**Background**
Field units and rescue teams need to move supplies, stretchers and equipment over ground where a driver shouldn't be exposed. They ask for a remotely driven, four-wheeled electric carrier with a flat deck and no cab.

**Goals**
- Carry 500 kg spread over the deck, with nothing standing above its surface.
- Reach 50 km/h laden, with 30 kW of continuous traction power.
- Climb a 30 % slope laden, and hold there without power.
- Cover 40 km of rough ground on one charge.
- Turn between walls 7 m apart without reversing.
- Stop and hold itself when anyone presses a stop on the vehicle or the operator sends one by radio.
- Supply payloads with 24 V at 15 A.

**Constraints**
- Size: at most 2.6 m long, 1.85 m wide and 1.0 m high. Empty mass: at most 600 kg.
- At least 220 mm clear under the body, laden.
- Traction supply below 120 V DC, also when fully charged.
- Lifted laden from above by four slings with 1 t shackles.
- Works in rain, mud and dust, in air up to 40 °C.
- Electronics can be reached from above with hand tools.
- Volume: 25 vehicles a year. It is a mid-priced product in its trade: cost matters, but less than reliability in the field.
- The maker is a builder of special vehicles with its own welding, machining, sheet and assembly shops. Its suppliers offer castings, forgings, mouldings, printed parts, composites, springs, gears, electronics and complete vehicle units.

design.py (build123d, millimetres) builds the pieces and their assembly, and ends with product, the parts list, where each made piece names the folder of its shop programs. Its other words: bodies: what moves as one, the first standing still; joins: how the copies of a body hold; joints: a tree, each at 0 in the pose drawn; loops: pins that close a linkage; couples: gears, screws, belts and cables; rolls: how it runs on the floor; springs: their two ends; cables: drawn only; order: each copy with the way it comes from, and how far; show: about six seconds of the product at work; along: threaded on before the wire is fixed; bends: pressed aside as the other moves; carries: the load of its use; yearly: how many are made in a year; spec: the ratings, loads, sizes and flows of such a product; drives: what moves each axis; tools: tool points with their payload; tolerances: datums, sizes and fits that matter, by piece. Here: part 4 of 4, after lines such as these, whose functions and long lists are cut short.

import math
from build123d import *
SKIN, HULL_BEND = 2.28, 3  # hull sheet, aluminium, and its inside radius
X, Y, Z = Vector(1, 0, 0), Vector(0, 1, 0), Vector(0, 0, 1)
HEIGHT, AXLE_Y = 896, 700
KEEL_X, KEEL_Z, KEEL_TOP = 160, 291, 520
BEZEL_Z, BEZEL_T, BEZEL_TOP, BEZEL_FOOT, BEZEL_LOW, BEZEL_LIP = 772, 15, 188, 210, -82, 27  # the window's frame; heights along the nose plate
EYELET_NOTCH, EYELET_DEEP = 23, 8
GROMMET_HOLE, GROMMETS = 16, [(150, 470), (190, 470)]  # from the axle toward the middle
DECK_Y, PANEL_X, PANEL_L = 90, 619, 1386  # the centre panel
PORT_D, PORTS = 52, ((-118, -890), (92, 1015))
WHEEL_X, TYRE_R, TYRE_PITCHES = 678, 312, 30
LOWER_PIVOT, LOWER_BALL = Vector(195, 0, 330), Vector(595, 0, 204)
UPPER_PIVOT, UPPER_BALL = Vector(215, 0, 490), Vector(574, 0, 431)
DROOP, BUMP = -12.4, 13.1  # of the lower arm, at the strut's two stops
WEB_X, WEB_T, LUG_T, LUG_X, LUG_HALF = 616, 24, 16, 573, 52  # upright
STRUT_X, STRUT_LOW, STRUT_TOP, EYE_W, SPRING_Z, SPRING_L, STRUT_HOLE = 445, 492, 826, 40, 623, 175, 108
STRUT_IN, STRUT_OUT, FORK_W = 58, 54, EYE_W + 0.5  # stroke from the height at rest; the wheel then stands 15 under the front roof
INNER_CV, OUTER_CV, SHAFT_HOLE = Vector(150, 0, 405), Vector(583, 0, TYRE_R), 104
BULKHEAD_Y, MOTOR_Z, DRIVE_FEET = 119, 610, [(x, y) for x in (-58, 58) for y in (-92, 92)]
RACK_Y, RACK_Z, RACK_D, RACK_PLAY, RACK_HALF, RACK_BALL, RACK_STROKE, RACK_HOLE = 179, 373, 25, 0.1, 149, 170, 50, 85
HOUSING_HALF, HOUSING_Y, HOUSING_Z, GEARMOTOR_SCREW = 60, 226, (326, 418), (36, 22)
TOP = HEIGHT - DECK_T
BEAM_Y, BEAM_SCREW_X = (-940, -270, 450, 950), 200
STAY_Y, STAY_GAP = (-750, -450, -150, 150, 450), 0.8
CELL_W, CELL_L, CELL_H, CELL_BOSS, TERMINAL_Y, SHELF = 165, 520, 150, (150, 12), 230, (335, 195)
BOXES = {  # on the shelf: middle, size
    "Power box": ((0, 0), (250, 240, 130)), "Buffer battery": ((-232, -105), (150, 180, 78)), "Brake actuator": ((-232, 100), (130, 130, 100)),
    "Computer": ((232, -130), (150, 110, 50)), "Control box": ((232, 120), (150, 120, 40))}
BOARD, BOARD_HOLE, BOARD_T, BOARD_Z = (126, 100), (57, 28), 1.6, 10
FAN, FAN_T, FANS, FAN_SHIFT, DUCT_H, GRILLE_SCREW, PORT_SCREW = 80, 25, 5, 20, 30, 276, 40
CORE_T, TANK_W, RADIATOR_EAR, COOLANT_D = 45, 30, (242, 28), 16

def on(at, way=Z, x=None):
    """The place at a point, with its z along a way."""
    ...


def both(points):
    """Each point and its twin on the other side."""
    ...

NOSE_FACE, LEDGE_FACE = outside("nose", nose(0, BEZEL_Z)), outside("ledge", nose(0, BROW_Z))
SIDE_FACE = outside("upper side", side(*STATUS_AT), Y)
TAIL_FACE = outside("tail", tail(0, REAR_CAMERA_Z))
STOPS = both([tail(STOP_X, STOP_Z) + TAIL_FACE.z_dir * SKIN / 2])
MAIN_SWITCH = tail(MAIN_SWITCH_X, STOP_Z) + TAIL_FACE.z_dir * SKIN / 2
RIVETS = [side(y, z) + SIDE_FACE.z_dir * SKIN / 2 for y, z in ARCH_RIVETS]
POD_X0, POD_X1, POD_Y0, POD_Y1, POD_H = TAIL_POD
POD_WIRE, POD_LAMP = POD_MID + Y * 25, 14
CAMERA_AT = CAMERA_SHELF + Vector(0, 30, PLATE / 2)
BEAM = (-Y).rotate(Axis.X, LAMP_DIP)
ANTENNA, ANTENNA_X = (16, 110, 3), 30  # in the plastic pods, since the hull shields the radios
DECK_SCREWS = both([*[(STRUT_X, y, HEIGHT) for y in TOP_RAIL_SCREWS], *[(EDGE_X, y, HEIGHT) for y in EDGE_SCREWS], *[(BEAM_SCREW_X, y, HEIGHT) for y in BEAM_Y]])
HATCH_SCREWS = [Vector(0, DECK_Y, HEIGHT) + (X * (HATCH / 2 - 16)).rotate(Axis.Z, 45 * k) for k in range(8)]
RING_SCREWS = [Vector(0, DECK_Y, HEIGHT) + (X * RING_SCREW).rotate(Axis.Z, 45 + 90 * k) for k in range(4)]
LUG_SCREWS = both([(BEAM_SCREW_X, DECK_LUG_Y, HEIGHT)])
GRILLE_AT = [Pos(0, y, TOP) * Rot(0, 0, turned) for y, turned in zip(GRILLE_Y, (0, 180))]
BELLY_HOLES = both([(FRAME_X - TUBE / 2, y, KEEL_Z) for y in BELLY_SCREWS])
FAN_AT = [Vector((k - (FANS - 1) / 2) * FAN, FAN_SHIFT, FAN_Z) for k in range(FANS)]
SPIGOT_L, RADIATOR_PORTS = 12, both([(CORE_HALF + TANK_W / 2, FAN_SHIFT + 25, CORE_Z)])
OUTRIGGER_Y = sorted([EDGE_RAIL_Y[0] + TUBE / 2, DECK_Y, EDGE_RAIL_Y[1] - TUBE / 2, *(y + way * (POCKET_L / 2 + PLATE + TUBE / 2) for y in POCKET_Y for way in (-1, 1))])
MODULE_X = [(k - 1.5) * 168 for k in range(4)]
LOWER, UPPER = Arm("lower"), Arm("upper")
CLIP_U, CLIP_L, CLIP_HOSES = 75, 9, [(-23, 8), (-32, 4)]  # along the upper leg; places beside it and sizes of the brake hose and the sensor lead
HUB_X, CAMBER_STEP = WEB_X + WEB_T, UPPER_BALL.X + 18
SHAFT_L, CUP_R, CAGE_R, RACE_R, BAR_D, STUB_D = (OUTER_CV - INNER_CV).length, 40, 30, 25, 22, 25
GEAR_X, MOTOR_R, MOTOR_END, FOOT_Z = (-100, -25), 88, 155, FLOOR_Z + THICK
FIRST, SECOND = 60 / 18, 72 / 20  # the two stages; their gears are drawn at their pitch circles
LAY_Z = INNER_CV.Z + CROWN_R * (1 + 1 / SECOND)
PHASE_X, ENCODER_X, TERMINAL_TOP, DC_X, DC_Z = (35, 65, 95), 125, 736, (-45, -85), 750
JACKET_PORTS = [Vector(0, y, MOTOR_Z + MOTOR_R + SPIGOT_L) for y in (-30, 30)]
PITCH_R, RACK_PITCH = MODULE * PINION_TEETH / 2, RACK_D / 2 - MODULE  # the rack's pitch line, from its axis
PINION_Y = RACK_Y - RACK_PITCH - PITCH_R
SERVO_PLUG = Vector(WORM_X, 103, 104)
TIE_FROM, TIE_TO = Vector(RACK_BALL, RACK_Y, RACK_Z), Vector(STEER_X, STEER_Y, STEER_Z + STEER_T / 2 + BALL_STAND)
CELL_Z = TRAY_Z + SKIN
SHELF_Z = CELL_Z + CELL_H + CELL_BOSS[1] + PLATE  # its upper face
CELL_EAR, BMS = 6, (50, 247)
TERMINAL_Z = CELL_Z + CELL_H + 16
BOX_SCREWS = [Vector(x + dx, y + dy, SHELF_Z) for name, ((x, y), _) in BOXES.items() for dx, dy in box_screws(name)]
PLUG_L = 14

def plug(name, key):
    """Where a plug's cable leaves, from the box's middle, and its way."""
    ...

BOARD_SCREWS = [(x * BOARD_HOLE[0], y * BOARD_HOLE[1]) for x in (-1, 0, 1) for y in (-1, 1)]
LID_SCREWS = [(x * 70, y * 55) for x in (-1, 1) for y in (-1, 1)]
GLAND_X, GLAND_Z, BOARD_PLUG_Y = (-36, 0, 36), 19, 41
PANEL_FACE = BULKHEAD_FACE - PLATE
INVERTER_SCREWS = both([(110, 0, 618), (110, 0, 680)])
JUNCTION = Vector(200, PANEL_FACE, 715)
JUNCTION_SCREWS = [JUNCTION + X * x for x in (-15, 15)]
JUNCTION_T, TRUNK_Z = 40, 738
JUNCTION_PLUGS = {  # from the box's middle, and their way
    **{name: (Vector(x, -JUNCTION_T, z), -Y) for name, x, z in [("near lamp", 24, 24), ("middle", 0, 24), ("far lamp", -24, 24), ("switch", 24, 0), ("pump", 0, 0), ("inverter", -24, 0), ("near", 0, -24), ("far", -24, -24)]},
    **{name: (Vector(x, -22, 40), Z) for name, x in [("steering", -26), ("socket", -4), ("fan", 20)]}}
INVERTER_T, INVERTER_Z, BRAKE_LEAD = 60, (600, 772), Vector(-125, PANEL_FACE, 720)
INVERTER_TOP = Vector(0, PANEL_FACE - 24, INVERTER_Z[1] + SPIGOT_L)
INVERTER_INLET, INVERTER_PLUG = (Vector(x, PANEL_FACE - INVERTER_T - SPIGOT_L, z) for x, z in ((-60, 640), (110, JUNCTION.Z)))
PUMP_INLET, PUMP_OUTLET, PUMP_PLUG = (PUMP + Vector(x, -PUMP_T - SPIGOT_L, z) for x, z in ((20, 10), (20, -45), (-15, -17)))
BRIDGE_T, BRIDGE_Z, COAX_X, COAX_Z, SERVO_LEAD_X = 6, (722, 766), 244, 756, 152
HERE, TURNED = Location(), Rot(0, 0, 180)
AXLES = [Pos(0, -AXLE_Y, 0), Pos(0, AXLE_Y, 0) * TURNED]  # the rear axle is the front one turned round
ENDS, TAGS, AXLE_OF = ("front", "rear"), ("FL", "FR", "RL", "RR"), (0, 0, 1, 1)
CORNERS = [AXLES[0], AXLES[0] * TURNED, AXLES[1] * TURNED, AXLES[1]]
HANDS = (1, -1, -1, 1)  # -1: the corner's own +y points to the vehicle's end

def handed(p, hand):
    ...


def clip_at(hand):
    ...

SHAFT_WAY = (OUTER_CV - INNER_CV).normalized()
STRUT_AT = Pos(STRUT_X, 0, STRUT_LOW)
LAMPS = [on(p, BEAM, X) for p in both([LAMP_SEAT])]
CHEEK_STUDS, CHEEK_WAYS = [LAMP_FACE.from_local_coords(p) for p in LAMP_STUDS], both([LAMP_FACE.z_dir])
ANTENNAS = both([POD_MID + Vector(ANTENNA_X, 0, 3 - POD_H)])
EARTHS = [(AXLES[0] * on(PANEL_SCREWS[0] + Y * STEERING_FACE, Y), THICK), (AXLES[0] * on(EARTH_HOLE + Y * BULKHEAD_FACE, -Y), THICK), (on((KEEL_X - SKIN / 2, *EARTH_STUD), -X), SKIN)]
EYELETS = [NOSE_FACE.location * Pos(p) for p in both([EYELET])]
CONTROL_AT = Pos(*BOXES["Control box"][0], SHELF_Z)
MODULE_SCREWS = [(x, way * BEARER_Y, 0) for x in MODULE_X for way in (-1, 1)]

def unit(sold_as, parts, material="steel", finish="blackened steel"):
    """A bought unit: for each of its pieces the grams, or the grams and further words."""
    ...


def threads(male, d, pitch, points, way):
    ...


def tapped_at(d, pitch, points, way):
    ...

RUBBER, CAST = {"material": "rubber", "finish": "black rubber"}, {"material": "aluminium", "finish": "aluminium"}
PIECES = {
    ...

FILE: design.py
    **unit("die-cast box IP67 150 x 120 x 43 with lid gasket and six glands", {"Control box": (420, {"threads": threads(False, 3, 0.5, [(*p, BOARD_Z) for p in BOARD_SCREWS], -Z * 8) + threads(False, 4, 0.7, [(*p, BOXES["Control box"][1][2]) for p in LID_SCREWS], -Z * 12)}), "Control lid": 140}, **CAST),
    **unit("sealed liquid-cooled traction inverter 96 V, 180 A rated, 400 A peak, with safe torque off and a timed parking brake output", {"Inverter": (3600, tapped_at(6, 1, [(p.X, PANEL_FACE, p.Z) for p in INVERTER_SCREWS], -Y * 16))}, **CAST),
    **unit("sealed fused junction box 24 V 60 A with two stop relays and keyed sockets", {"Junction box": (280, tapped_at(4, 0.7, JUNCTION_SCREWS, -Y * 10))}, "PA6", "black plastic"),
}


# ================================================================ the product: what moves, what is joined, and in which order
def nth(name, k=0, each=1):
    """The k-th group of copies of a piece, where a group has so many copies."""
    return [f"{name}-{k * each + i + 1}" for i in range(each)]


def one(name, k=0):
    return f"{name}-{k + 1}"


def spot(place, p):
    return (place * Pos(Vector(p))).position


def aim(place, way):
    return spot(place, way) - place.position


def put(names, way, travel=60, **more):
    return {"put": [names] if isinstance(names, str) else names, "from": Vector(way).normalized(), "travel": travel, **more}


def route(names, *moves):
    return {"put": [names] if isinstance(names, str) else names, "path": [Vector(m) for m in moves]}


def first(names):
    return {"put": [names] if isinstance(names, str) else names}


BODIES, JOINS, JOINTS, LOOPS, COUPLES, SPRINGS, BENDS, DRIVES, ORDER = {"chassis": []}, [], [], [], [], [], [], [], []


def join(kind, these, those):
    JOINS.extend([a, b, kind] for a in ([these] if isinstance(these, str) else these) for b in ([those] if isinstance(those, str) else those))


def joint(name, kind, parent, child, place, at, axis, **more):
    JOINTS.append({"name": name, "type": kind, "on": parent, "moves": child, "at": spot(place, at), "axis": aim(place, Vector(axis).normalized()), **more})


def group(name, *steps):
    ORDER.append({"group": name, "steps": list(steps)})


SIDES = ((0, X, "Left"), (1, -X, "Right"))


def build_frame():
    """MIG-welded in a jig, then coated."""
    for s, out, _ in SIDES:
        keel, top, edge, outriggers = one("Keel rail", s), one("Top rail", s), one("Edge rail", s), nth("Outrigger", s, len(OUTRIGGER_Y))
        join("weld", nth("Bulkhead", 0, 4), [keel, top])
        join("weld", [*nth("Drive floor", 0, 2), one("Post", s), one("Post", s + 2), one("Side plate", s), one("Side plate", s + 2)], keel)
        join("weld", [*nth("Deck beam", 0, 4), *nth("Seam beam", 0, 2), *outriggers, one("Hanger", s), one("Hanger", s + 2), *nth("Strut lug", s, 2), *nth("Strut lug", s + 2, 2)], top)
        join("weld", [*outriggers, *nth("Skin stay", s, len(STAY_Y))], edge)
        for e in (0, 1):
            join("weld", [one("Post", 2 * e + s), one("Hanger", 2 * e + s)], one("Bearer", e))
            join("weld", [one("Side plate", 2 * e + s), one("Shear panel", 2 * e + s)], nth("Bulkhead", e, 2))
            join("weld", one("Shear panel", 2 * e + s), [one("Side plate", 2 * e + s), top])
            join("glue", one("Shaft seal", 2 * e + s), one("Side plate", 2 * e + s))  # after coating
            join("weld", one("Lifting lug", 2 * e + s), one("Pocket", 2 * e + s))
            join("weld", one("Pocket", 2 * e + s), outriggers[1 + 3 * e:3 + 3 * e])
    for e in (0, 1):
        join("weld", one("Drive floor", e), nth("Bulkhead", e, 2))
    join("weld", nth("Deck lug", 0, 2), "Seam beam-1")
    for k, p in enumerate(DECK_SCREWS):
        join("crimp", one("Rivet nut", k), one("Deck beam", BEAM_Y.index(p.Y)) if abs(p.X) == BEAM_SCREW_X else one("Top rail" if abs(p.X) == STRUT_X else "Edge rail", k % 2))
    for k in range(len(BELLY_HOLES)):
        join("crimp", one("Rivet nut", len(DECK_SCREWS) + k), one("Keel rail", k % 2))
    for k in range(len(MODULE_SCREWS)):
        join("crimp", one("Bearer nut", k), one("Bearer", k % 2))
    nuts = nth("Rivet nut", 0, len(DECK_SCREWS) + len(BELLY_HOLES))
    group("frame", first("Bulkhead-1"), put(nth("Keel rail", 0, 2), -Z), put(nth("Bulkhead", 0, 4)[1:], Z, 100), put(nth("Drive floor", 0, 2), Z, 600),
          *[put([one("Side plate", s), one("Side plate", s + 2)], out) for s, out, _ in SIDES], put(nth("Shear panel", 0, 4), Z, 400), put(nth("Post", 0, 4), Z), put(nth("Bearer", 0, 2), Z), put(nth("Hanger", 0, 4), Z),
          put(nth("Top rail", 0, 2), Z), put(nth("Strut lug", 0, 8), -Z), put([*nth("Deck beam", 0, 4), *nth("Seam beam", 0, 2), *nth("Outrigger", 0, 2 * len(OUTRIGGER_Y))], Z),
          put(nth("Deck lug", 0, 2), Z), put(nth("Pocket", 0, 4), Z, 100), put(nth("Lifting lug", 0, 4), Z, 80), put(nth("Edge rail", 0, 2), Z), *[put(nth("Skin stay", s, len(STAY_Y)), out) for s, out, _ in SIDES],
          put(nuts[:len(DECK_SCREWS)] + nth("Bearer nut", 0, 8), Z, 25), put(nuts[len(DECK_SCREWS):], -Z, 25),
          *[put([one("Shaft seal", s), one("Shaft seal", s + 2)], -out) for s, out, _ in SIDES])


def build_hull():
    """TIG-welded along its edges and painted; then the window, lamps and buttons go in."""
    steps, fittings = [], []
    for s, out, hand in SIDES:
        keels, arches = ([one(f"{hand} {end} {part}") for end in ENDS] for part in ("keel side", "arch"))
        wall, wing, bilge, cheek_plate, upper, lower, tail_cheek = one(f"{hand} side"), one(f"{hand} wing"), *(one(n, s) for n in ("Bilge plate", "Cheek", "Upper gusset", "Lower gusset", "Tail cheek"))
        for keel, liner in zip(keels, arches):
            join("weld", liner, [keel, bilge, wall])
        join("weld", wall, [bilge, cheek_plate, wing])
        join("weld", "Nose plate-1", [keels[0], upper, lower, cheek_plate])
        join("weld", cheek_plate, [upper, lower, keels[0], arches[0]])
        join("weld", upper, lower)
        join("weld", "Tail plate-1", [keels[1], tail_cheek])
        join("weld", arches[1], [wing, tail_cheek])
        join("weld", wing, tail_cheek)
        for rivet in nth("Arch rivet", s, len(RIVETS)):
            join("crimp", rivet, [wall, one("Arch doubler", s)])
        join("press", nth("Lamp stud", s, 4), cheek_plate)
        join("glue", one("Antenna", s), one("Tail pod", s))
        join("glue", one("Headlamp lens", s), one("Headlamp", s))  # as sold
        lamp, flank_way = CHEEK_WAYS[s], Vector(SIDE_FACE.z_dir.X * out.X, 0, SIDE_FACE.z_dir.Z)
        steps += [put(keels[0], Y), put(arches[0], out), put(bilge, out * 0.4 - Z), put(arches[1], Y), put(keels[1], -out), put(wall, out), put(wing, out + Y * 0.3),
                  put(lower, out - Y), put(upper, out - Y), put(cheek_plate, lamp)]
        group(f"lamp {s}", first(one(("Lamp pocket", "Right lamp pocket")[s])), put([one("Headlamp", s), one("Headlamp lens", s)], BEAM, 120), put(nth("Lamp screw", s, 2), -BEAM, 20))
        group(f"pod {s}", first(one("Tail pod", s)), put(one("Antenna", s), Z), put(one("Tail lamp", s), Y), route(one("Tail lamp nut", s), -Y * 16, Z * 40))
        fittings += [put(one("Arch doubler", s), -flank_way, 30), put(nth("Arch rivet", s, len(RIVETS)), flank_way, 20), put(nth("Lamp stud", s, 4), lamp, 20), put(f"@lamp {s}", -lamp, 40),
                     route(nth("Lamp nut", s, 4), -lamp * 12, Y * 140, Z * 150), put(one("Grommet", 8 + s), Z, 20), put(f"@pod {s}", -Z), put(nth("Pod screw", s, 2), Z, 30)]
    for k, (corner, hand) in enumerate(zip(CORNERS, HANDS)):
        fittings.append(put(nth("Grommet", k, 2), aim(corner, X), 20))
    join("weld", "Camera bracket-1", "Nose plate-1")
    join("glue", "Pane-1", "Nose plate-1")  # polyurethane bead
    join("glue", "Status lamp-1", "Left side-1")  # polyurethane, on its flange
    front, back, ledge = NOSE_FACE.z_dir, TAIL_FACE.z_dir, LEDGE_FACE.z_dir
    group("hull", first("Nose plate-1"), put("Camera bracket-1", -front), *steps, put("Tail plate-1", back), put(nth("Tail cheek", 0, 2), Y), *fittings,
          put("Pane-1", front), put("Bezel-1", front), put(nth("Bezel screw", 0, 2), front, 40), put(nth("Bezel nut", 0, 2), -front, 15), put(nth("Lip screw", 0, 3), ledge, 25), put(nth("Bezel nut", 0, 5)[2:], -ledge, 12),
          put(nth("Driving camera", 0, 2), front), put(nth("Camera nut", 0, 2), -front, 30), put(["Driving camera-3", "Main switch-1", *nth("Stop button", 0, 2)], back), put(["Camera nut-3", *nth("Stop nut", 0, 3)], -back, 50),
          put("Main camera-1", Y, 100), route(nth("Camera screw", 0, 2), -Z * 15, Y * 100, Z * 200), put("Status lamp-1", -SIDE_FACE.z_dir, 30),
          put("Earth tag-3", -X), put("Earth screw-3", -X), put("Earth nut-3", X))

def build_axle(a):
    end, axle = ENDS[a], AXLES[a]
    right, out, inboard = aim(axle, X), aim(axle, -Y), aim(axle, Y)
    plus, minus = (("FL", "FR"), ("RR", "RL"))[a]  # the corners at the axle's own +x and -x
    mine = lambda *names: [one(name, a) for name in names]
    BODIES.update({f"{end} rotor": mine("Motor rotor", "Input shaft", "Parking disc"), f"{end} layshaft": mine("Layshaft"), f"{minus} output": mine("Differential"), f"{plus} output": mine("Side gear"),
                   f"{end} pinion": mine("Pinion", "Key", "Worm wheel", "Pinion washer", "Pinion screw", "Foot bearing inner", "Neck bearing inner"), f"{end} rack": mine("Rack")})
    joint(f"{end} motor", "hinge", "chassis", f"{end} rotor", axle, (0, 0, MOTOR_Z), aim(axle, X))
    joint(f"{end} layshaft", "hinge", "chassis", f"{end} layshaft", axle, (GEAR_X[1] - 20, 0, LAY_Z), aim(axle, X))
    lock = math.degrees(RACK_STROKE / PITCH_R)
    joint(f"{end} steering", "hinge", "chassis", f"{end} pinion", axle, (0, PINION_Y, RACK_Z), Z, range=[-lock, lock])
    joint(f"{end} rack", "slide", "chassis", f"{end} rack", axle, (0, RACK_Y, RACK_Z), -X, range=[-RACK_STROKE, RACK_STROKE])
    COUPLES.extend([{"follows": f"{end} rack", "drive": f"{end} steering", "ratio": math.radians(PITCH_R), "between": mine("Rack", "Pinion")},
                    {"follows": f"{plus} output", "drive": f"{minus} output", "ratio": 1, "between": mine("Side gear", "Differential"), "unit": True},
                    {"follows": f"{end} layshaft", "drive": f"{minus} output", "ratio": -SECOND, "between": mine("Layshaft", "Differential"), "unit": True},
                    {"follows": f"{end} motor", "drive": f"{end} layshaft", "ratio": -FIRST, "between": mine("Input shaft", "Layshaft"), "unit": True}])
    DRIVES.append({"joint": f"{end} steering", "by": mine("Steering motor", "Worm wheel"), "rated": 68, "peak": 100, "speed": 300})
    # 35 and 90 N m through 12:1 at 95 %; 5100 rpm is 50 km/h. The axle's two wheels share this torque; it is listed at one of them
    DRIVES.append({"joint": f"{minus} wheel", "by": mine("Motor stator", "Motor rotor"), "rated": 400, "peak": 1020, "speed": 2550, "brake": True})
    join("press", *mine("Motor rotor", "Input shaft"))  # a sliding spline
    join("press", *mine("Parking disc", "Input shaft"))  # a sliding spline
    join("press", one("Pinion", a), mine("Foot bearing inner", "Neck bearing inner", "Key"))
    join("press", one("Pinion housing", a), mine("Foot bearing outer", "Neck bearing outer"))
    guides = nth("Rack guide", a, 2)
    join("press", guides, one("Pinion housing", a))
    for guide, bush, way in zip(guides, nth("Rack bush", a, 2), (right, -right)):
        join("press", bush, guide)
        group(guide, first(guide), put(bush, way))
    group(f"{end} pinion", first(one("Pinion", a)), put(mine("Neck bearing inner", "Neck bearing outer"), Z, 100), put(one("Key", a), inboard, 12))
    group(f"{end} steering gear", first(one("Pinion housing", a)), put(f"@{guides[0]}", right), put(f"@{guides[1]}", -right), put(mine("Foot bearing inner", "Foot bearing outer"), Z, 100), put(one("Rack", a), right, 300),
          put(f"@{end} pinion", Z, 100), *[put(name, inboard) for name in mine("Yoke", "Yoke spring", "Yoke plug", "Yoke nut")])
    group(f"{end} drive", first(mine("Gear case", "Input shaft", "Layshaft", "Differential", "Side gear")), put(mine("Motor stator", "Motor rotor"), right), put(nth("Motor screw", a, 4), right, 30),
          put(mine("Parking brake", "Parking disc"), -right), put(nth("Parking brake screw", a, 3), -right, 90))
    group(f"{end} inverter", first(one("Inverter panel", a)), put(mine("Inverter", "Junction box", "Coolant pump"), out), put(nth("Inverter screw", a, 4) + nth("Junction screw", a, 4), inboard, 25))
    return [route(f"@{end} steering gear", Z * 300, Y * 20, Z * 400), route(nth("Steering screw", a, 4), inboard * 125, Z * 200, inboard * 45, Z * 400), route(nth("Steering nut", a, 4), out * 60, Z * 600),
            route(f"@{end} drive", Z * 115, -Y * (32, 34)[a], Z * 500), put(nth("Drive bolt", a, 4), -Z, 30),
            route(mine("Steering motor", "Worm wheel"), Z * 322, inboard * (60, 170)[a], Z * 200), put(nth("Steering motor screw", a, 4), Z, 500), put(one("Pinion washer", a), Z, 420), put(one("Pinion screw", a), Z, 420),
            put(f"@{end} inverter", Z, 400), route(nth("Panel screw", a, 4), out * 75, Z * 400), route(nth("Panel nut", a, 4)[:2], inboard * 14, Z * 200, inboard * 60, Z * 200), route(nth("Panel nut", a, 4)[2:], inboard * 74, Z * 200),
            route(one("Cable bridge", a), inboard * 60, Z * 200), route(nth("Bridge screw", a, 2), inboard * 60, Z * 200), route(nth("Bridge nut", a, 2), out * 50, Z * 200)]


def build_corner(k):
    tag, corner, hand, end = TAGS[k], CORNERS[k], HANDS[k], ENDS[AXLE_OF[k]]
    out, middle, up_arm = aim(corner, X), aim(corner, Y * hand), {arm: corner * arm.at for arm in (LOWER, UPPER)}
    mine = lambda *names: [one(name, k) for name in names]
    tubes, sleeves, bolts, nuts, bushes = *(nth(n, k, 2) for n in ("Pivot tube", "Pivot sleeve", "Pivot bolt", "Pivot nut")), nth("Pivot bush", k, 4)
    (inner_cage, outer_cage), (inner_boot, outer_boot), stud_nuts = nth("Ball cage", k, 2), nth("Shaft boot", k, 2), nth("Stud nut", k, 3)
    strut_bolts, strut_nuts, tie_nuts, circlips = (nth(n, k, 2) for n in ("Strut bolt", "Strut nut", "Tie rod nut", "Joint circlip"))
    seats, dowels = nth("Taper seat", k, 3), nth("Dowel", k, 4)
    b = lambda name: f"{tag} {name}"
    BODIES[f"{end} rack"] += mine("Axial joint")
    BODIES[b("output")] += mine("Inner cup")
    BODIES.update({
        b("lower arm"): [tubes[0], *bushes[:2], *nth("Lower leg", k, 2), circlips[0], *mine("Brace", "Lower block", "Lower ball joint")],
        b("upper arm"): [tubes[1], *bushes[2:], *nth("Upper leg", k, 2), *nth("Arm lug", k, 2), strut_bolts[0], strut_nuts[0], circlips[1], *mine("Hose tie", "Arm gusset", "Upper block", "Upper ball joint")],
        b("upright"): [*mine("Upright", "Camber block", "Steering arm", "Hub housing", "Caliper", "Lower stud", "Upper stud", "Tie rod stud"), *stud_nuts, *seats, *dowels, *nth("Hub screw", k, 4),
                       *nth("Camber screw", k, 2), *nth("Steering arm screw", k, 2), *nth("Caliper screw", k, 2)],
        b("wheel"): [*mine("Hub flange", "Brake disc", "Rim", "Tyre", "Outer cup", "Hub nut"), *nth("Wheel nut", k, 4)],
        b("tie rod"): [*mine("Tie rod", "Axial stud", "Tie rod end"), *tie_nuts], b("strut"): mine("Strut body"), b("strut rod"): mine("Strut rod", "Bump stop"),
        b("inner cage"): [inner_cage], b("inner shaft"): [*mine("Inner shaft"), inner_boot], b("outer shaft"): [*mine("Outer shaft"), outer_boot], b("outer cage"): [outer_cage]})
    tie_from, tie_to, square = handed(TIE_FROM, hand), handed(TIE_TO, hand), SHAFT_WAY.cross(Y)
    joint(b("suspension"), "hinge", "chassis", b("lower arm"), corner, LOWER_PIVOT, -Y, range=[DROOP, BUMP])
    joint(b("kingpin"), "ball", b("lower arm"), b("upright"), corner, LOWER_BALL, UPPER_BALL - LOWER_BALL)
    joint(b("upper arm"), "hinge", "chassis", b("upper arm"), corner, UPPER_PIVOT, -Y)
    joint(b("tie rod"), "ball", f"{end} rack", b("tie rod"), corner, tie_from, tie_to - tie_from)
    joint(b("strut eye"), "hinge", b("upper arm"), b("strut"), corner, STRUT_AT.position, Y)
    joint(b("strut"), "slide", b("strut"), b("strut rod"), corner, (STRUT_X, 0, SPRING_Z), -Z, range=[-STRUT_OUT, STRUT_IN])
    joint(b("wheel"), "hinge", b("upright"), b("wheel"), corner, (HUB_X, 0, TYRE_R), aim(corner, X))
    joint(b("output"), "hinge", "chassis", b("output"), corner, INNER_CV - X * 60, aim(corner, X))
    joint(b("inner cage"), "hinge", b("output"), b("inner cage"), corner, INNER_CV, Y)
    joint(b("inner race"), "hinge", b("inner cage"), b("inner shaft"), corner, INNER_CV, square)
    joint(b("plunge"), "slide", b("inner shaft"), b("outer shaft"), corner, INNER_CV + SHAFT_WAY * 150, SHAFT_WAY, range=[-16, 16])
    joint(b("outer race"), "hinge", b("outer shaft"), b("outer cage"), corner, OUTER_CV, square)
    LOOPS.extend([{"between": [b("upper arm"), b("upright")], "type": "ball", "at": spot(corner, UPPER_BALL), "axis": Z}, {"between": [b("tie rod"), b("upright")], "type": "ball", "at": spot(corner, tie_to), "axis": Z},
                  {"between": [b("strut rod"), "chassis"], "at": spot(corner, (STRUT_X, 0, STRUT_TOP)), "axis": Y},
                  *({"between": [b("outer cage"), b("wheel")], "at": spot(corner, OUTER_CV + Y * way * CAGE_R), "axis": Y} for way in ((-1, 1) if hand < 0 else (0,)))])
    SPRINGS.append({"copy": one("Road spring", k), "from": [b("strut"), spot(corner, (STRUT_X, 0, SPRING_Z))], "to": [b("strut rod"), spot(corner, (STRUT_X, 0, SPRING_Z + SPRING_L))]})
    BENDS.append(mine("Bump stop", "Strut body"))
    BENDS.extend([one("Rack bellows", k), other] for other in mine("Axial joint", "Axial stud"))
    join("press", one("Inner cup", k), BODIES[b("output")][0])  # a spline with a spring ring
    join("press", *mine("Outer cup", "Hub flange"))  # a spline that the hub nut draws tight
    join("weld", nth("Lower leg", k, 2), [tubes[0], *mine("Brace", "Lower block")])
    join("weld", nth("Upper leg", k, 2), [tubes[1], *mine("Arm gusset", "Upper block")])
    join("weld", one("Arm gusset", k), [*nth("Arm lug", k, 2), one("Upper block", k)])
    join("clamp", one("Hose tie", k), nth("Upper leg", k, 2)[hand > 0])
    join("weld", nth("Carrier ear", k, 2), one("Carrier", k))
    join("clamp", *mine("Bellows clip", "Rack bellows"))
    for i, bush in enumerate(bushes):
        join("press", bush, tubes[i // 2])
    for seat, holder in zip(seats, mine("Upright", "Camber block", "Steering arm")):
        join("press", seat, holder)
    join("press", dowels[:2], one("Camber block", k))
    join("press", dowels[2:], mine("Upright", "Steering arm"))
    side_way = aim(corner, Y)

    def arm_steps(i, arm, name, *welded):
        along, stud_way = aim(up_arm[arm], X), aim(corner * arm.eye, Z)
        join("press", *mine(f"{name} ball joint", f"{name} block"))
        join("snap", circlips[i], one(f"{name} ball joint", k))
        return [first(tubes[i]), put(nth(f"{name} leg", k, 2), along), put(one(f"{name} block", k), along), *welded, put(bushes[2 * i], -side_way), put(bushes[2 * i + 1], side_way), put(sleeves[i], side_way, 220),
                put(mine(f"{name} ball joint", f"{name} stud"), stud_way), put(circlips[i], -stud_way, 30)]

    lower, face = arm_steps(0, LOWER, "Lower"), aim(up_arm[UPPER], Z)
    lower[1:2] = [put(one("Lower leg", 2 * k), aim(up_arm[LOWER], X)), put(one("Brace", k), side_way), put(one("Lower leg", 2 * k + 1), aim(up_arm[LOWER], X + Y * 0.3))]
    group(b("lower arm"), *lower)
    group(b("strut"), first(mine("Strut body", "Strut rod", "Bump stop", "Road spring")))
    group(b("camber block"), first(one("Camber block", k)), put(seats[1], Z, 25), put(dowels[:2], out, 25))
    group(b("steering arm"), first(one("Steering arm", k)), put(seats[2], Z, 25))
    group(b("carrier"), first(one("Carrier", k)), put(nth("Carrier ear", k, 2), out))
    group(b("upper arm"), *arm_steps(1, UPPER, "Upper", put(one("Arm gusset", k), face), put(nth("Arm lug", k, 2), face)), {"put": mine("Hose tie"), "in_place": "tied"},
          put(f"@{b('camber block')}", -Z), put(stud_nuts[1], -Z, 40),
          put(f"@{b('strut')}", Z), put(strut_bolts[0], middle, 80), put(strut_nuts[0], -middle, 30))
    tie = (spot(corner, tie_to) - spot(corner, tie_from)).normalized()
    group(b("inner tie"), first(mine("Axial joint", "Axial stud")), put(one("Rack bellows", k), tie, 300), put(tie_nuts[0], tie))
    group(b("outer tie"), first(mine("Tie rod end", "Tie rod stud")), put(tie_nuts[1], -tie))
    group(b("tie rod"), first(one("Tie rod", k)), put(f"@{b('inner tie')}", -tie), put(f"@{b('outer tie')}", tie))
    group(b("upright"), first(one("Upright", k)), put(seats[0], -Z, 25), put(mine("Hub housing", "Hub flange"), out), put(nth("Hub screw", k, 4), -out, 45),
          put(f"@{b('steering arm')}", -out), put(nth("Steering arm screw", k, 2), -Z, 35), put(dowels[2:], -Z, 35),
          put(f"@{b('lower arm')}", -Z), put(stud_nuts[0], Z, 20), put(f"@{b('tie rod')}", Z), put(stud_nuts[2], -Z, 25))
    return [put(nth("Hull mount", k, 4), out, 20), put(nth("Carrier spacer", k, 4), out, 20), put(f"@{b('carrier')}", out, 100), put(nth("Carrier bolt", k, 4), out, 70), route(nth("Carrier nut", k, 4), -out * 40, -Y * 20, Z * 600)], [
        put(f"@{b('upper arm')}", -Z, 620), put(bolts[1], middle, 225), put(nuts[1], -middle, 20),
        route(strut_bolts[1], middle * 75, -out * 42, -middle * 75, Z * 120), route(strut_nuts[1], -middle * 25, -out * 42, Z * 120),
        route([*mine("Inner cup", "Outer cup", "Inner shaft", "Outer shaft"), inner_cage, outer_cage, inner_boot, outer_boot], out * 110, -Z * 250),
        route(f"@{b('upright')}", out * 112, -Z * 300), {"put": mine("Bellows clip"), "in_place": "tied"}, put(nth("Camber screw", k, 2), out, 50), put(one("Hub nut", k), out, 30), put(bolts[0], -middle, 225), put(nuts[0], middle, 20),
        put(one("Brake disc", k), out), put(one("Caliper", k), middle, 90), route(nth("Caliper screw", k, 2), -out * 40, middle * 180, out * 300), put(mine("Rim", "Tyre"), out, 250), put(nth("Wheel nut", k, 4), out, 30)]


def build_earths():
    """The tags on the frame's two front bulkheads."""
    return [route(one(name, k), Y * way * side * 60, Z * 600) for k, way in enumerate((1, -1)) for name, side in (("Earth tag", 1), ("Earth screw", 1), ("Earth nut", -1))]


def build_electrics():
    for nut in nth("Shelf nut", 0, len(BOX_SCREWS)):
        join("press", nut, "Shelf-1")
    group("control box", first("Control box-1"), put("Control board-1", Z), put(nth("Board screw", 0, len(BOARD_SCREWS)), Z, 40), put("Control lid-1", Z), put(nth("Lid screw", 0, 4), Z, 20))
    group("shelf", first("Shelf-1"), put(nth("Shelf nut", 0, len(BOX_SCREWS)), -Z, 15))
    return [route("Battery tray-1", Z * 30, Y * 45, Z * 500), route(nth("Battery module", 0, 4), Z * 30, Y * 45, Z * 500), route(nth("Battery screw", 0, 8), Z * 200, Y * 60, Z * 300), put("@shelf", Z, 350), put(nth("Shelf screw", 0, 4), Z, 25),
            put(["Power box-1", "Buffer battery-1", "Brake actuator-1", "Computer-1", "@control box"], Z, 350), put(nth("Box screw", 0, len(BOX_SCREWS)), Z, 350)]


def build_decks():
    for a, (deck, socket) in enumerate((("Front deck-1", "Deck socket-1"), ("Rear deck-1", "Charge socket-1"))):
        group(f"{ENDS[a]} deck", first(deck), put([one("Grille", a), socket], -Z), put(one("Fan duct", a), -Z), put(nth("Grille screw", a, 2) + nth("Socket screw", a, 2), Z, 25),
              put(nth("Grille nut", a, 2), -Z, 15), put([one("Radiator", a), *nth("Fan", a, FANS)], -Z), put(nth("Fan screw", a, 4), -Z, 100))
    join("weld", "Hatch ring-1", "Centre deck-1")  # stitched from below
    join("weld", nth("Hatch rib", 0, 2), "Hatch-1")
    group("hatch", first("Hatch-1"), put(nth("Hatch rib", 0, 2), -Z))
    lid, upper = len(HATCH_SCREWS), len(DECK_SCREWS + LUG_SCREWS)
    hatch_screws, hatch_nuts, screws = *(nth(name, 0, lid + len(RING_SCREWS)) for name in ("Hatch screw", "Hatch nut")), nth("Deck screw", 0, upper + len(BELLY_HOLES))
    join("press", hatch_nuts, "Hatch ring-1")
    group("hatch ring", first("Hatch ring-1"), put(hatch_nuts, -Z, 15))
    group("centre deck", first("Centre deck-1"), put("@hatch ring", -Z), put(hatch_screws[lid:], Z, 20))
    return [put("Belly plate-1", -Z), put(screws[upper:], -Z, 25), put(["@front deck", "@rear deck", "@centre deck"], Z, 140), put(["Left deck rail-1", "Right deck rail-1"], Z),
            put(screws[:upper], Z, 25), put("@hatch", Z), put(hatch_screws[:lid], Z, 20)]


build_frame()
build_hull()
AXLE_STEPS = [build_axle(a) for a in range(2)]
CARRIER_STEPS, CORNER_STEPS = zip(*map(build_corner, range(4)))
FINAL_STEPS = [first("@hull"), put("@frame", Z, 650), *(step for steps in (*CARRIER_STEPS, build_earths(), *AXLE_STEPS, *CORNER_STEPS, build_electrics(), build_decks()) for step in steps)]


# ================================================================ the harness
# Rails: the pack, four modules in series with plus at the right and minus at the left, 104 V, 550 A peak on 70 mm2, behind the power box's fuse, disconnect and two contactors;
#   27.6 V, 90 A from the power box's converter for 1.9 kW of rated loads, with the buffer battery (100 A) for peaks and for a stop; 5 V and 3.3 V, 1 A, made on the control board.
# Key switch: it works the power box's main relay through the rear trunk. Off, both rails are dead and the buffer battery is cut off;
#   at tow the contactors stay open and the parking brakes are held off; at run the control board may close the contactors.
# Traction motor, each axle: its inverter (400 A peak), fed by two cables of 50 mm2; three phase cables and one lead for encoder and thermistor.
# Parking brake: the inverter's brake output, on 24 V. Steering motor with its encoder: its own drive, on 24 V (37 A peak) and CAN from the junction box.
# Fans, pumps and lamps: high-side switches in the junction boxes, commanded by the control board. Cameras: data trunks to the computer.
# Service brakes: the brake actuator, on 24 V and CAN; a hose to each caliper, a lead to each hub's speed sensor. Each CAN bus has a terminator in the unit at either end.
# Stop: both buttons and the radio stop lie in series, in two channels, through the control trunks to the board's two relays. Their contacts feed, by wire and with no software,
#   the contactors' coils, the two stop relays in each junction box and the brake actuator's hold-off input. When either drops, the pack is cut off, the steering motors
#   lose their supply, the inverters their torque, the brake actuator brakes on the buffer battery, and the parking brakes close after a fixed delay of one second.
# Cooling, each axle: water and glycol run from the pump through inverter and motor jacket (1.7 kW at the rating) to the radiator under the deck's grille.
#   Its fans draw air in by the arches' strut holes and the deck's slots, and blow it out through the grille.
# Radios: a coaxial lead to the antenna in each tail pod; the satellite antenna goes with the payload, on the front deck socket. The rear socket charges the pack and is dead without its plug.
# Earth: the pack floats. One strap bonds the power box to the frame and one the frame to the hull; tags, drive units, inverter panels, battery tray and deck screws bear on masked metal.
# Rain that enters by the deck's slots drains through the belly, and every box is sealed.
ORANGE, SHEATH, EARTH_WIRE = "#d9590f plastic", "black rubber", "#8aa02a plastic"
LOOP_Z = 826  # cables and hoses arch over the outer bulkhead at this height
CABLES = []


def run(d, *corners, place=HERE):
    """Straight lengths between the corners, joined by bends of a little over three diameters' radius."""
    points = [spot(place, p) for p in corners]
    ways = [(b - a).normalized() for a, b in zip(points, points[1:])]
    through = [["chassis", points[0], ways[0]]]
    for corner, u, v in zip(points[1:], ways, ways[1:]):
        back = 3.3 * d * math.tan(math.radians(u.get_angle(v)) / 2)
        through += [["chassis", corner - u * back, u], ["chassis", corner + v * back, v]]
    return through + [["chassis", points[-1], ways[-1]]]


def cable(d, *corners, place=HERE, finish=SHEATH, then=()):
    CABLES.append({"d": d, "finish": finish, "through": [*run(d, *corners, place=place), *then]})


def leaves(name, key, length):
    """The end of a plug on the shelf, and a point so far out from it."""
    end, way = plug(name, key)
    end += Vector(*BOXES[name][0], SHELF_Z)
    return end, end + way * length


def gland(k, way, length):
    """The plug on the control board behind a gland, and a point so far out from the gland."""
    return (*(spot(CONTROL_AT, (GLAND_X[k], way * y, GLAND_Z)) for y in (BOARD_PLUG_Y, BOXES["Control box"][1][1] / 2 + PLUG_L + length)),)


def branch(key, length):
    at, way = JUNCTION_PLUGS[key]
    return JUNCTION + at + way * PLUG_L, JUNCTION + at + way * (PLUG_L + length)


def arrives(place, depth, length):
    """A point behind a fitting, and its back, which lies so deep under its place."""
    return spot(place, -Z * (depth + length)), spot(place, -Z * depth)


def wire_battery():
    top = CELL_Z + CELL_H + 8
    for k, (a, b) in enumerate(zip(MODULE_X, MODULE_X[1:])):
        y = TERMINAL_Y * (-1) ** k
        cable(16, (a + 13, y, top + 1), (b - 13, y, top + 1), finish=ORANGE)
        seam, way = (a + b) / 2, (-1) ** k  # the bus lead steps over the link and runs along the seam, under the shelf
        half = lambda x, end: [(x, end * BMS[1], top), (x, end * BMS[1], top + 18), *[(seam, end * u, top + z) for u, z in ((BMS[1], 18), (SHELF[1] + 24, 18), (SHELF[1] + 12, -5))]]
        cable(5, *half(a + BMS[0], -way), *half(b - BMS[0], way)[::-1])
    for k, x in enumerate((MODULE_X[-1], MODULE_X[0])):
        end, out = leaves("Power box", f"pack {k}", 80)
        cable(16, end, out, (x, -TERMINAL_Y, end.Z + 14), (x, -TERMINAL_Y, TERMINAL_Z), finish=ORANGE)
    end, out = gland(2, 1, 53)
    cable(5, end, out, (MODULE_X[-1] + BMS[0], BMS[1], end.Z), (MODULE_X[-1] + BMS[0], BMS[1], top))


def wire_shelf():
    cable(8, *leaves("Power box", "control", 93), gland(1, -1, 0)[0])
    cable(6, *leaves("Power box", "computer", 51), leaves("Computer", "supply", 0)[0])
    cable(12, *leaves("Power box", "buffer", 50), *leaves("Buffer battery", "supply", 102)[::-1])
    cable(8, *leaves("Power box", "brakes", 85), *leaves("Brake actuator", "supply", 40)[::-1])
    cable(6, gland(2, -1, 0)[0], leaves("Computer", "control", 0)[0])
    cable(6, *gland(0, 1, 66), *leaves("Brake actuator", "control", 81)[::-1])
    cable(4, *leaves("Computer", "lamp", 60), *arrives(SIDE_FACE.location, SKIN + 12, 80))
    cable(12, *leaves("Power box", "charge", 170), (10, 480, 800), (*PORTS[1], 800), (*PORTS[1], TOP - 40), finish=ORANGE)
    box, frame, hull = (spot(place, Z * 4.5) + Z * 7 for place, _ in EARTHS)
    cable(7, *leaves("Power box", "earth", 130), (box.X, box.Y + 56, 640), box + Vector(0, 16, 50), box, finish=EARTH_WIRE)
    cable(7, frame, frame + Vector(0, -4, 48), (hull.X - 4, hull.Y, frame.Z + 48), hull, finish=EARTH_WIRE)
    for k, (way, antenna) in enumerate(zip((1, -1), ANTENNAS)):
        end, out = leaves("Computer", f"antenna {k}", 14 + 10 * k)
        x, wire = way * COAX_X, Vector(way * POD_WIRE.X, POD_WIRE.Y - 2.6, 0)
        cable(3, end, out, (out.X, out.Y, 780 + 8 * k), (out.X, 400, 780 + 8 * k), (x, 440, 780 + 8 * k), (x, 540, COAX_Z), (x, 640, COAX_Z), (x, 740, 790), (x, 900, 790),
              (way * 330, wire.Y - 10, 845), wire + Z * 845, wire + Z * 792, (antenna.X - way * ANTENNA[0] / 2, wire.Y, antenna.Z + 2))


def wire_axle(a):
    end, axle = ENDS[a], AXLES[a]
    there = lambda *points: [spot(axle, p) for p in points]
    trunk = lambda x, y: there((JUNCTION.X + x, y, TRUNK_Z), (JUNCTION.X + x, PANEL_FACE, TRUNK_Z))
    socket_y = PANEL_FACE + 10
    for k, x in enumerate(DC_X):
        cable(14, *leaves("Power box", f"{end} dc {k}", 166), *there((x, 220, DC_Z), (x, socket_y, DC_Z)), finish=ORANGE)
    for x, d, finish in [*((x, 12, ORANGE) for x in PHASE_X), (ENCODER_X, 6, SHEATH)]:
        cable(d, INVERTER_TOP + X * x, (x, INVERTER_TOP.Y, LOOP_Z), (x, -20, LOOP_Z), (x, -20, TERMINAL_TOP), place=axle, finish=finish)
    cable(6, BRAKE_LEAD, BRAKE_LEAD + Y * 55, (-140, 0, BRAKE_LEAD.Z), (-140, 0, MOTOR_Z + 74), place=axle)
    cable(12, *leaves("Power box", f"{end} trunk", 90), *trunk(-20, 330))
    if a == 0:
        cable(9, *gland(0, -1, 41), *trunk(0, 640))
        cable(6, *leaves("Computer", "front", 100), *trunk(20, 260))
        cable(9, *branch("socket", 36), (150, -195, 805), *[(PORTS[0][0], PORTS[0][1] + AXLE_Y, z) for z in (805, TOP - 40)], place=axle)
    else:
        cable(9, *gland(1, 1, 96), (-JUNCTION.X, 290, 640), *trunk(0, 260))
        cable(6, *leaves("Computer", "rear", 31), (292, 20, 690), (292, 325, 690), (-JUNCTION.X - 20, 325, 655), *trunk(20, 240))
        cable(5, *there(*branch("switch", 70), (224, -262, 765)), *arrives(on(MAIN_SWITCH, TAIL_FACE.z_dir), 44, 45))
    servo = SERVO_PLUG + Vector(0, PINION_Y, HOUSING_Z[1])
    cable(8, *branch("steering", 36), (SERVO_LEAD_X, -20, 805), (SERVO_LEAD_X, 70, DC_Z), (SERVO_LEAD_X, 170, DC_Z), servo + Z * 120, servo, place=axle)
    cable(6, *branch("inverter", 44), INVERTER_PLUG - Y * 26, INVERTER_PLUG, place=axle)
    cable(5, *branch("pump", 62), PUMP_PLUG - Y * 34, PUMP_PLUG, place=axle, finish="black plastic")
    fan = spot(GRILLE_AT[a], FAN_AT[-1] + Vector(0, FAN / 2, -FAN_T / 2))
    cable(4, *there(*branch("fan", 79)), fan + aim(axle, Y * 40), fan)
    if a == 0:
        ends = [[(side * 320, -925, 795), *arrives(lamp, 0, 50)] for side, lamp in zip((1, -1), LAMPS)]
        ends += [[(x, -1000, 691), *arrives(eye, 26 + EYELET_DEEP - BEZEL_T, 45)] for x, eye in zip((200, -120), EYELETS)] + [arrives(on(CAMERA_AT + Z * 40, -Y), 24, 50)]
    else:
        ends = [[(math.copysign(330, p.X), p.Y - 50, 800), (math.copysign(400, p.X), p.Y, 835), (p.X, p.Y, 835), (p.X, p.Y, p.Z - POD_LAMP), (p.X, POD_Y1 - 20, p.Z - POD_LAMP)] for p in both([POD_WIRE + Y * 2])[::-1]]
        ends += [[(x, 1000, 691), *arrives(on(p, TAIL_FACE.z_dir), 44, 45)] for x, p in zip((-240, 240), STOPS[::-1])] + [arrives(TAIL_FACE.location, 26, 50)]
    for key, length, last in zip(("near lamp", "far lamp", "near", "far", "middle"), (35, 45, 80, 75, 62), ends):
        cable(4 if "lamp" in key else 6, *there(*branch(key, length)), *last)


def plumb_axle(a):
    """The coolant's round; each hose is held on its spigot by a spring clip."""
    hose = lambda *points: cable(COOLANT_D, *points, place=AXLES[a])
    cool, warm = (spot(AXLES[a].inverse() * GRILLE_AT[a], p - Z * SPIGOT_L) for p in RADIATOR_PORTS)
    bend, (inlet, outlet) = 56, JACKET_PORTS
    hose(cool, (cool.X, cool.Y, PUMP_INLET.Z), PUMP_INLET - Y * 66, PUMP_INLET)
    hose(PUMP_OUTLET, PUMP_OUTLET - Y * bend, INVERTER_INLET - Y * (bend + 10), INVERTER_INLET)
    hose(INVERTER_TOP, INVERTER_TOP + Z * bend, (inlet.X, inlet.Y, INVERTER_TOP.Z + bend), inlet)
    hose(outlet, (outlet.X, outlet.Y, LOOP_Z + 4), (-285, -190, LOOP_Z + 4), (-285, -190, warm.Z - bend), warm - Z * bend, warm)


def wire_corner(k):
    corner, hand, tag = CORNERS[k], HANDS[k], TAGS[k]
    at = lambda *p: spot(corner, handed(p, hand))
    loose = lambda body, p, way: [f"{tag} {body}", at(*p), aim(corner, handed(way, hand).normalized())]
    (hose_y, z), (lead_y, _) = GROMMETS
    clip = corner * clip_at(hand)
    for (side_y, d), (kind, y, x, drop, bow) in zip(CLIP_HOSES, [  # each bow gives the slack for full lock at full droop
            ("hose", hose_y, 105, 150, [loose("upper arm", (368, 168, 438), (0.5, 0.7, -0.9)), loose("upright", (525, 130, 330), (1, -0.45, -0.3)), loose("upright", (HUB_X - 18, 108, TYRE_R), X)]),
            ("sensor", lead_y, 122, 130, [loose("upper arm", (410, 130, 488), (1, 0.3, -0.3)), loose("upright", (520, 84, 365), (1, -0.5, -0.9)), loose("upright", (590, 58, TYRE_R + 4), (1, -1, -0.2)), loose("upright", (WEB_X, 33, TYRE_R), X), loose("upright", (HUB_X - 10, 33, TYRE_R), X)])]):
        rest = [*([f"{tag} upper arm", spot(clip, (way * CLIP_L / 2, side_y, 0)), aim(clip, X)] for way in (-1, 1)), *bow]
        end, out = leaves("Brake actuator", f"{kind} {k}", (drop + 170, drop - 20)[AXLE_OF[k]] - 12 * (k % 2 == 0))
        cable(d, end, out, at(x, y + drop, 560), at(x, y, z), at(KEEL_X + 12, y, z), then=rest)


wire_battery()
wire_shelf()
for index in range(2):
    wire_axle(index)
    plumb_axle(index)
for index in range(4):
    wire_corner(index)


def ride(*angles):
    return {f"{tag} suspension": angle for tag, angle in zip(TAGS, angles)}


product = {
    "name": "Four-wheel electric transport drone",
    "yearly": 25,
    "pieces": PIECES, "bodies": BODIES, "joins": JOINS, "joints": JOINTS, "loops": LOOPS, "couples": COUPLES, "springs": SPRINGS, "bends": BENDS, "drives": DRIVES, "cables": CABLES,
    "rolls": {"along": [0, -1, 0], "wheels": [[f"{tag} wheel", one("Tyre", k)] for k, tag in enumerate(TAGS)], "driven_by": "FR wheel"},
    "tools": [{"on": "Centre deck-1", "at": [0, DECK_Y, HEIGHT], "payload_kg": 500}],
    "carries": [{"on": ["Centre deck-1", "Hatch-1"], "newtons": 4905}],
    "tolerances": {"together": [["Upright", "Steering arm"]]},
    "order": ORDER + FINAL_STEPS,
    "show": [
        {"move": {"FR wheel": 240, "RL wheel": 240, **ride(0, 0, 0, 0)}, "seconds": 1.4},
        {"move": {"front steering": 145, "rear steering": -145, **ride(0.6, 0.6, 0.6, 0.6)}, "seconds": 0.9},
        {"move": {"front steering": -145, "rear steering": 145}, "seconds": 1.3},
        {"move": {"front steering": 0, "rear steering": 0, "FR wheel": 300, "RL wheel": 300, **ride(BUMP, 0, 0, BUMP)}, "seconds": 1},
        {"move": {"FR wheel": 360, "RL wheel": 360, **ride(0, BUMP, BUMP, 0)}, "seconds": 0.8},
        {"move": {"FR wheel": 420, "RL wheel": 420, **ride(0, 0, 0, 0)}, "seconds": 0.8}],
    "spec": {"size": [1649, 2332, 896], "grams": 500000, "volts": 104, "watts": 30000},
}
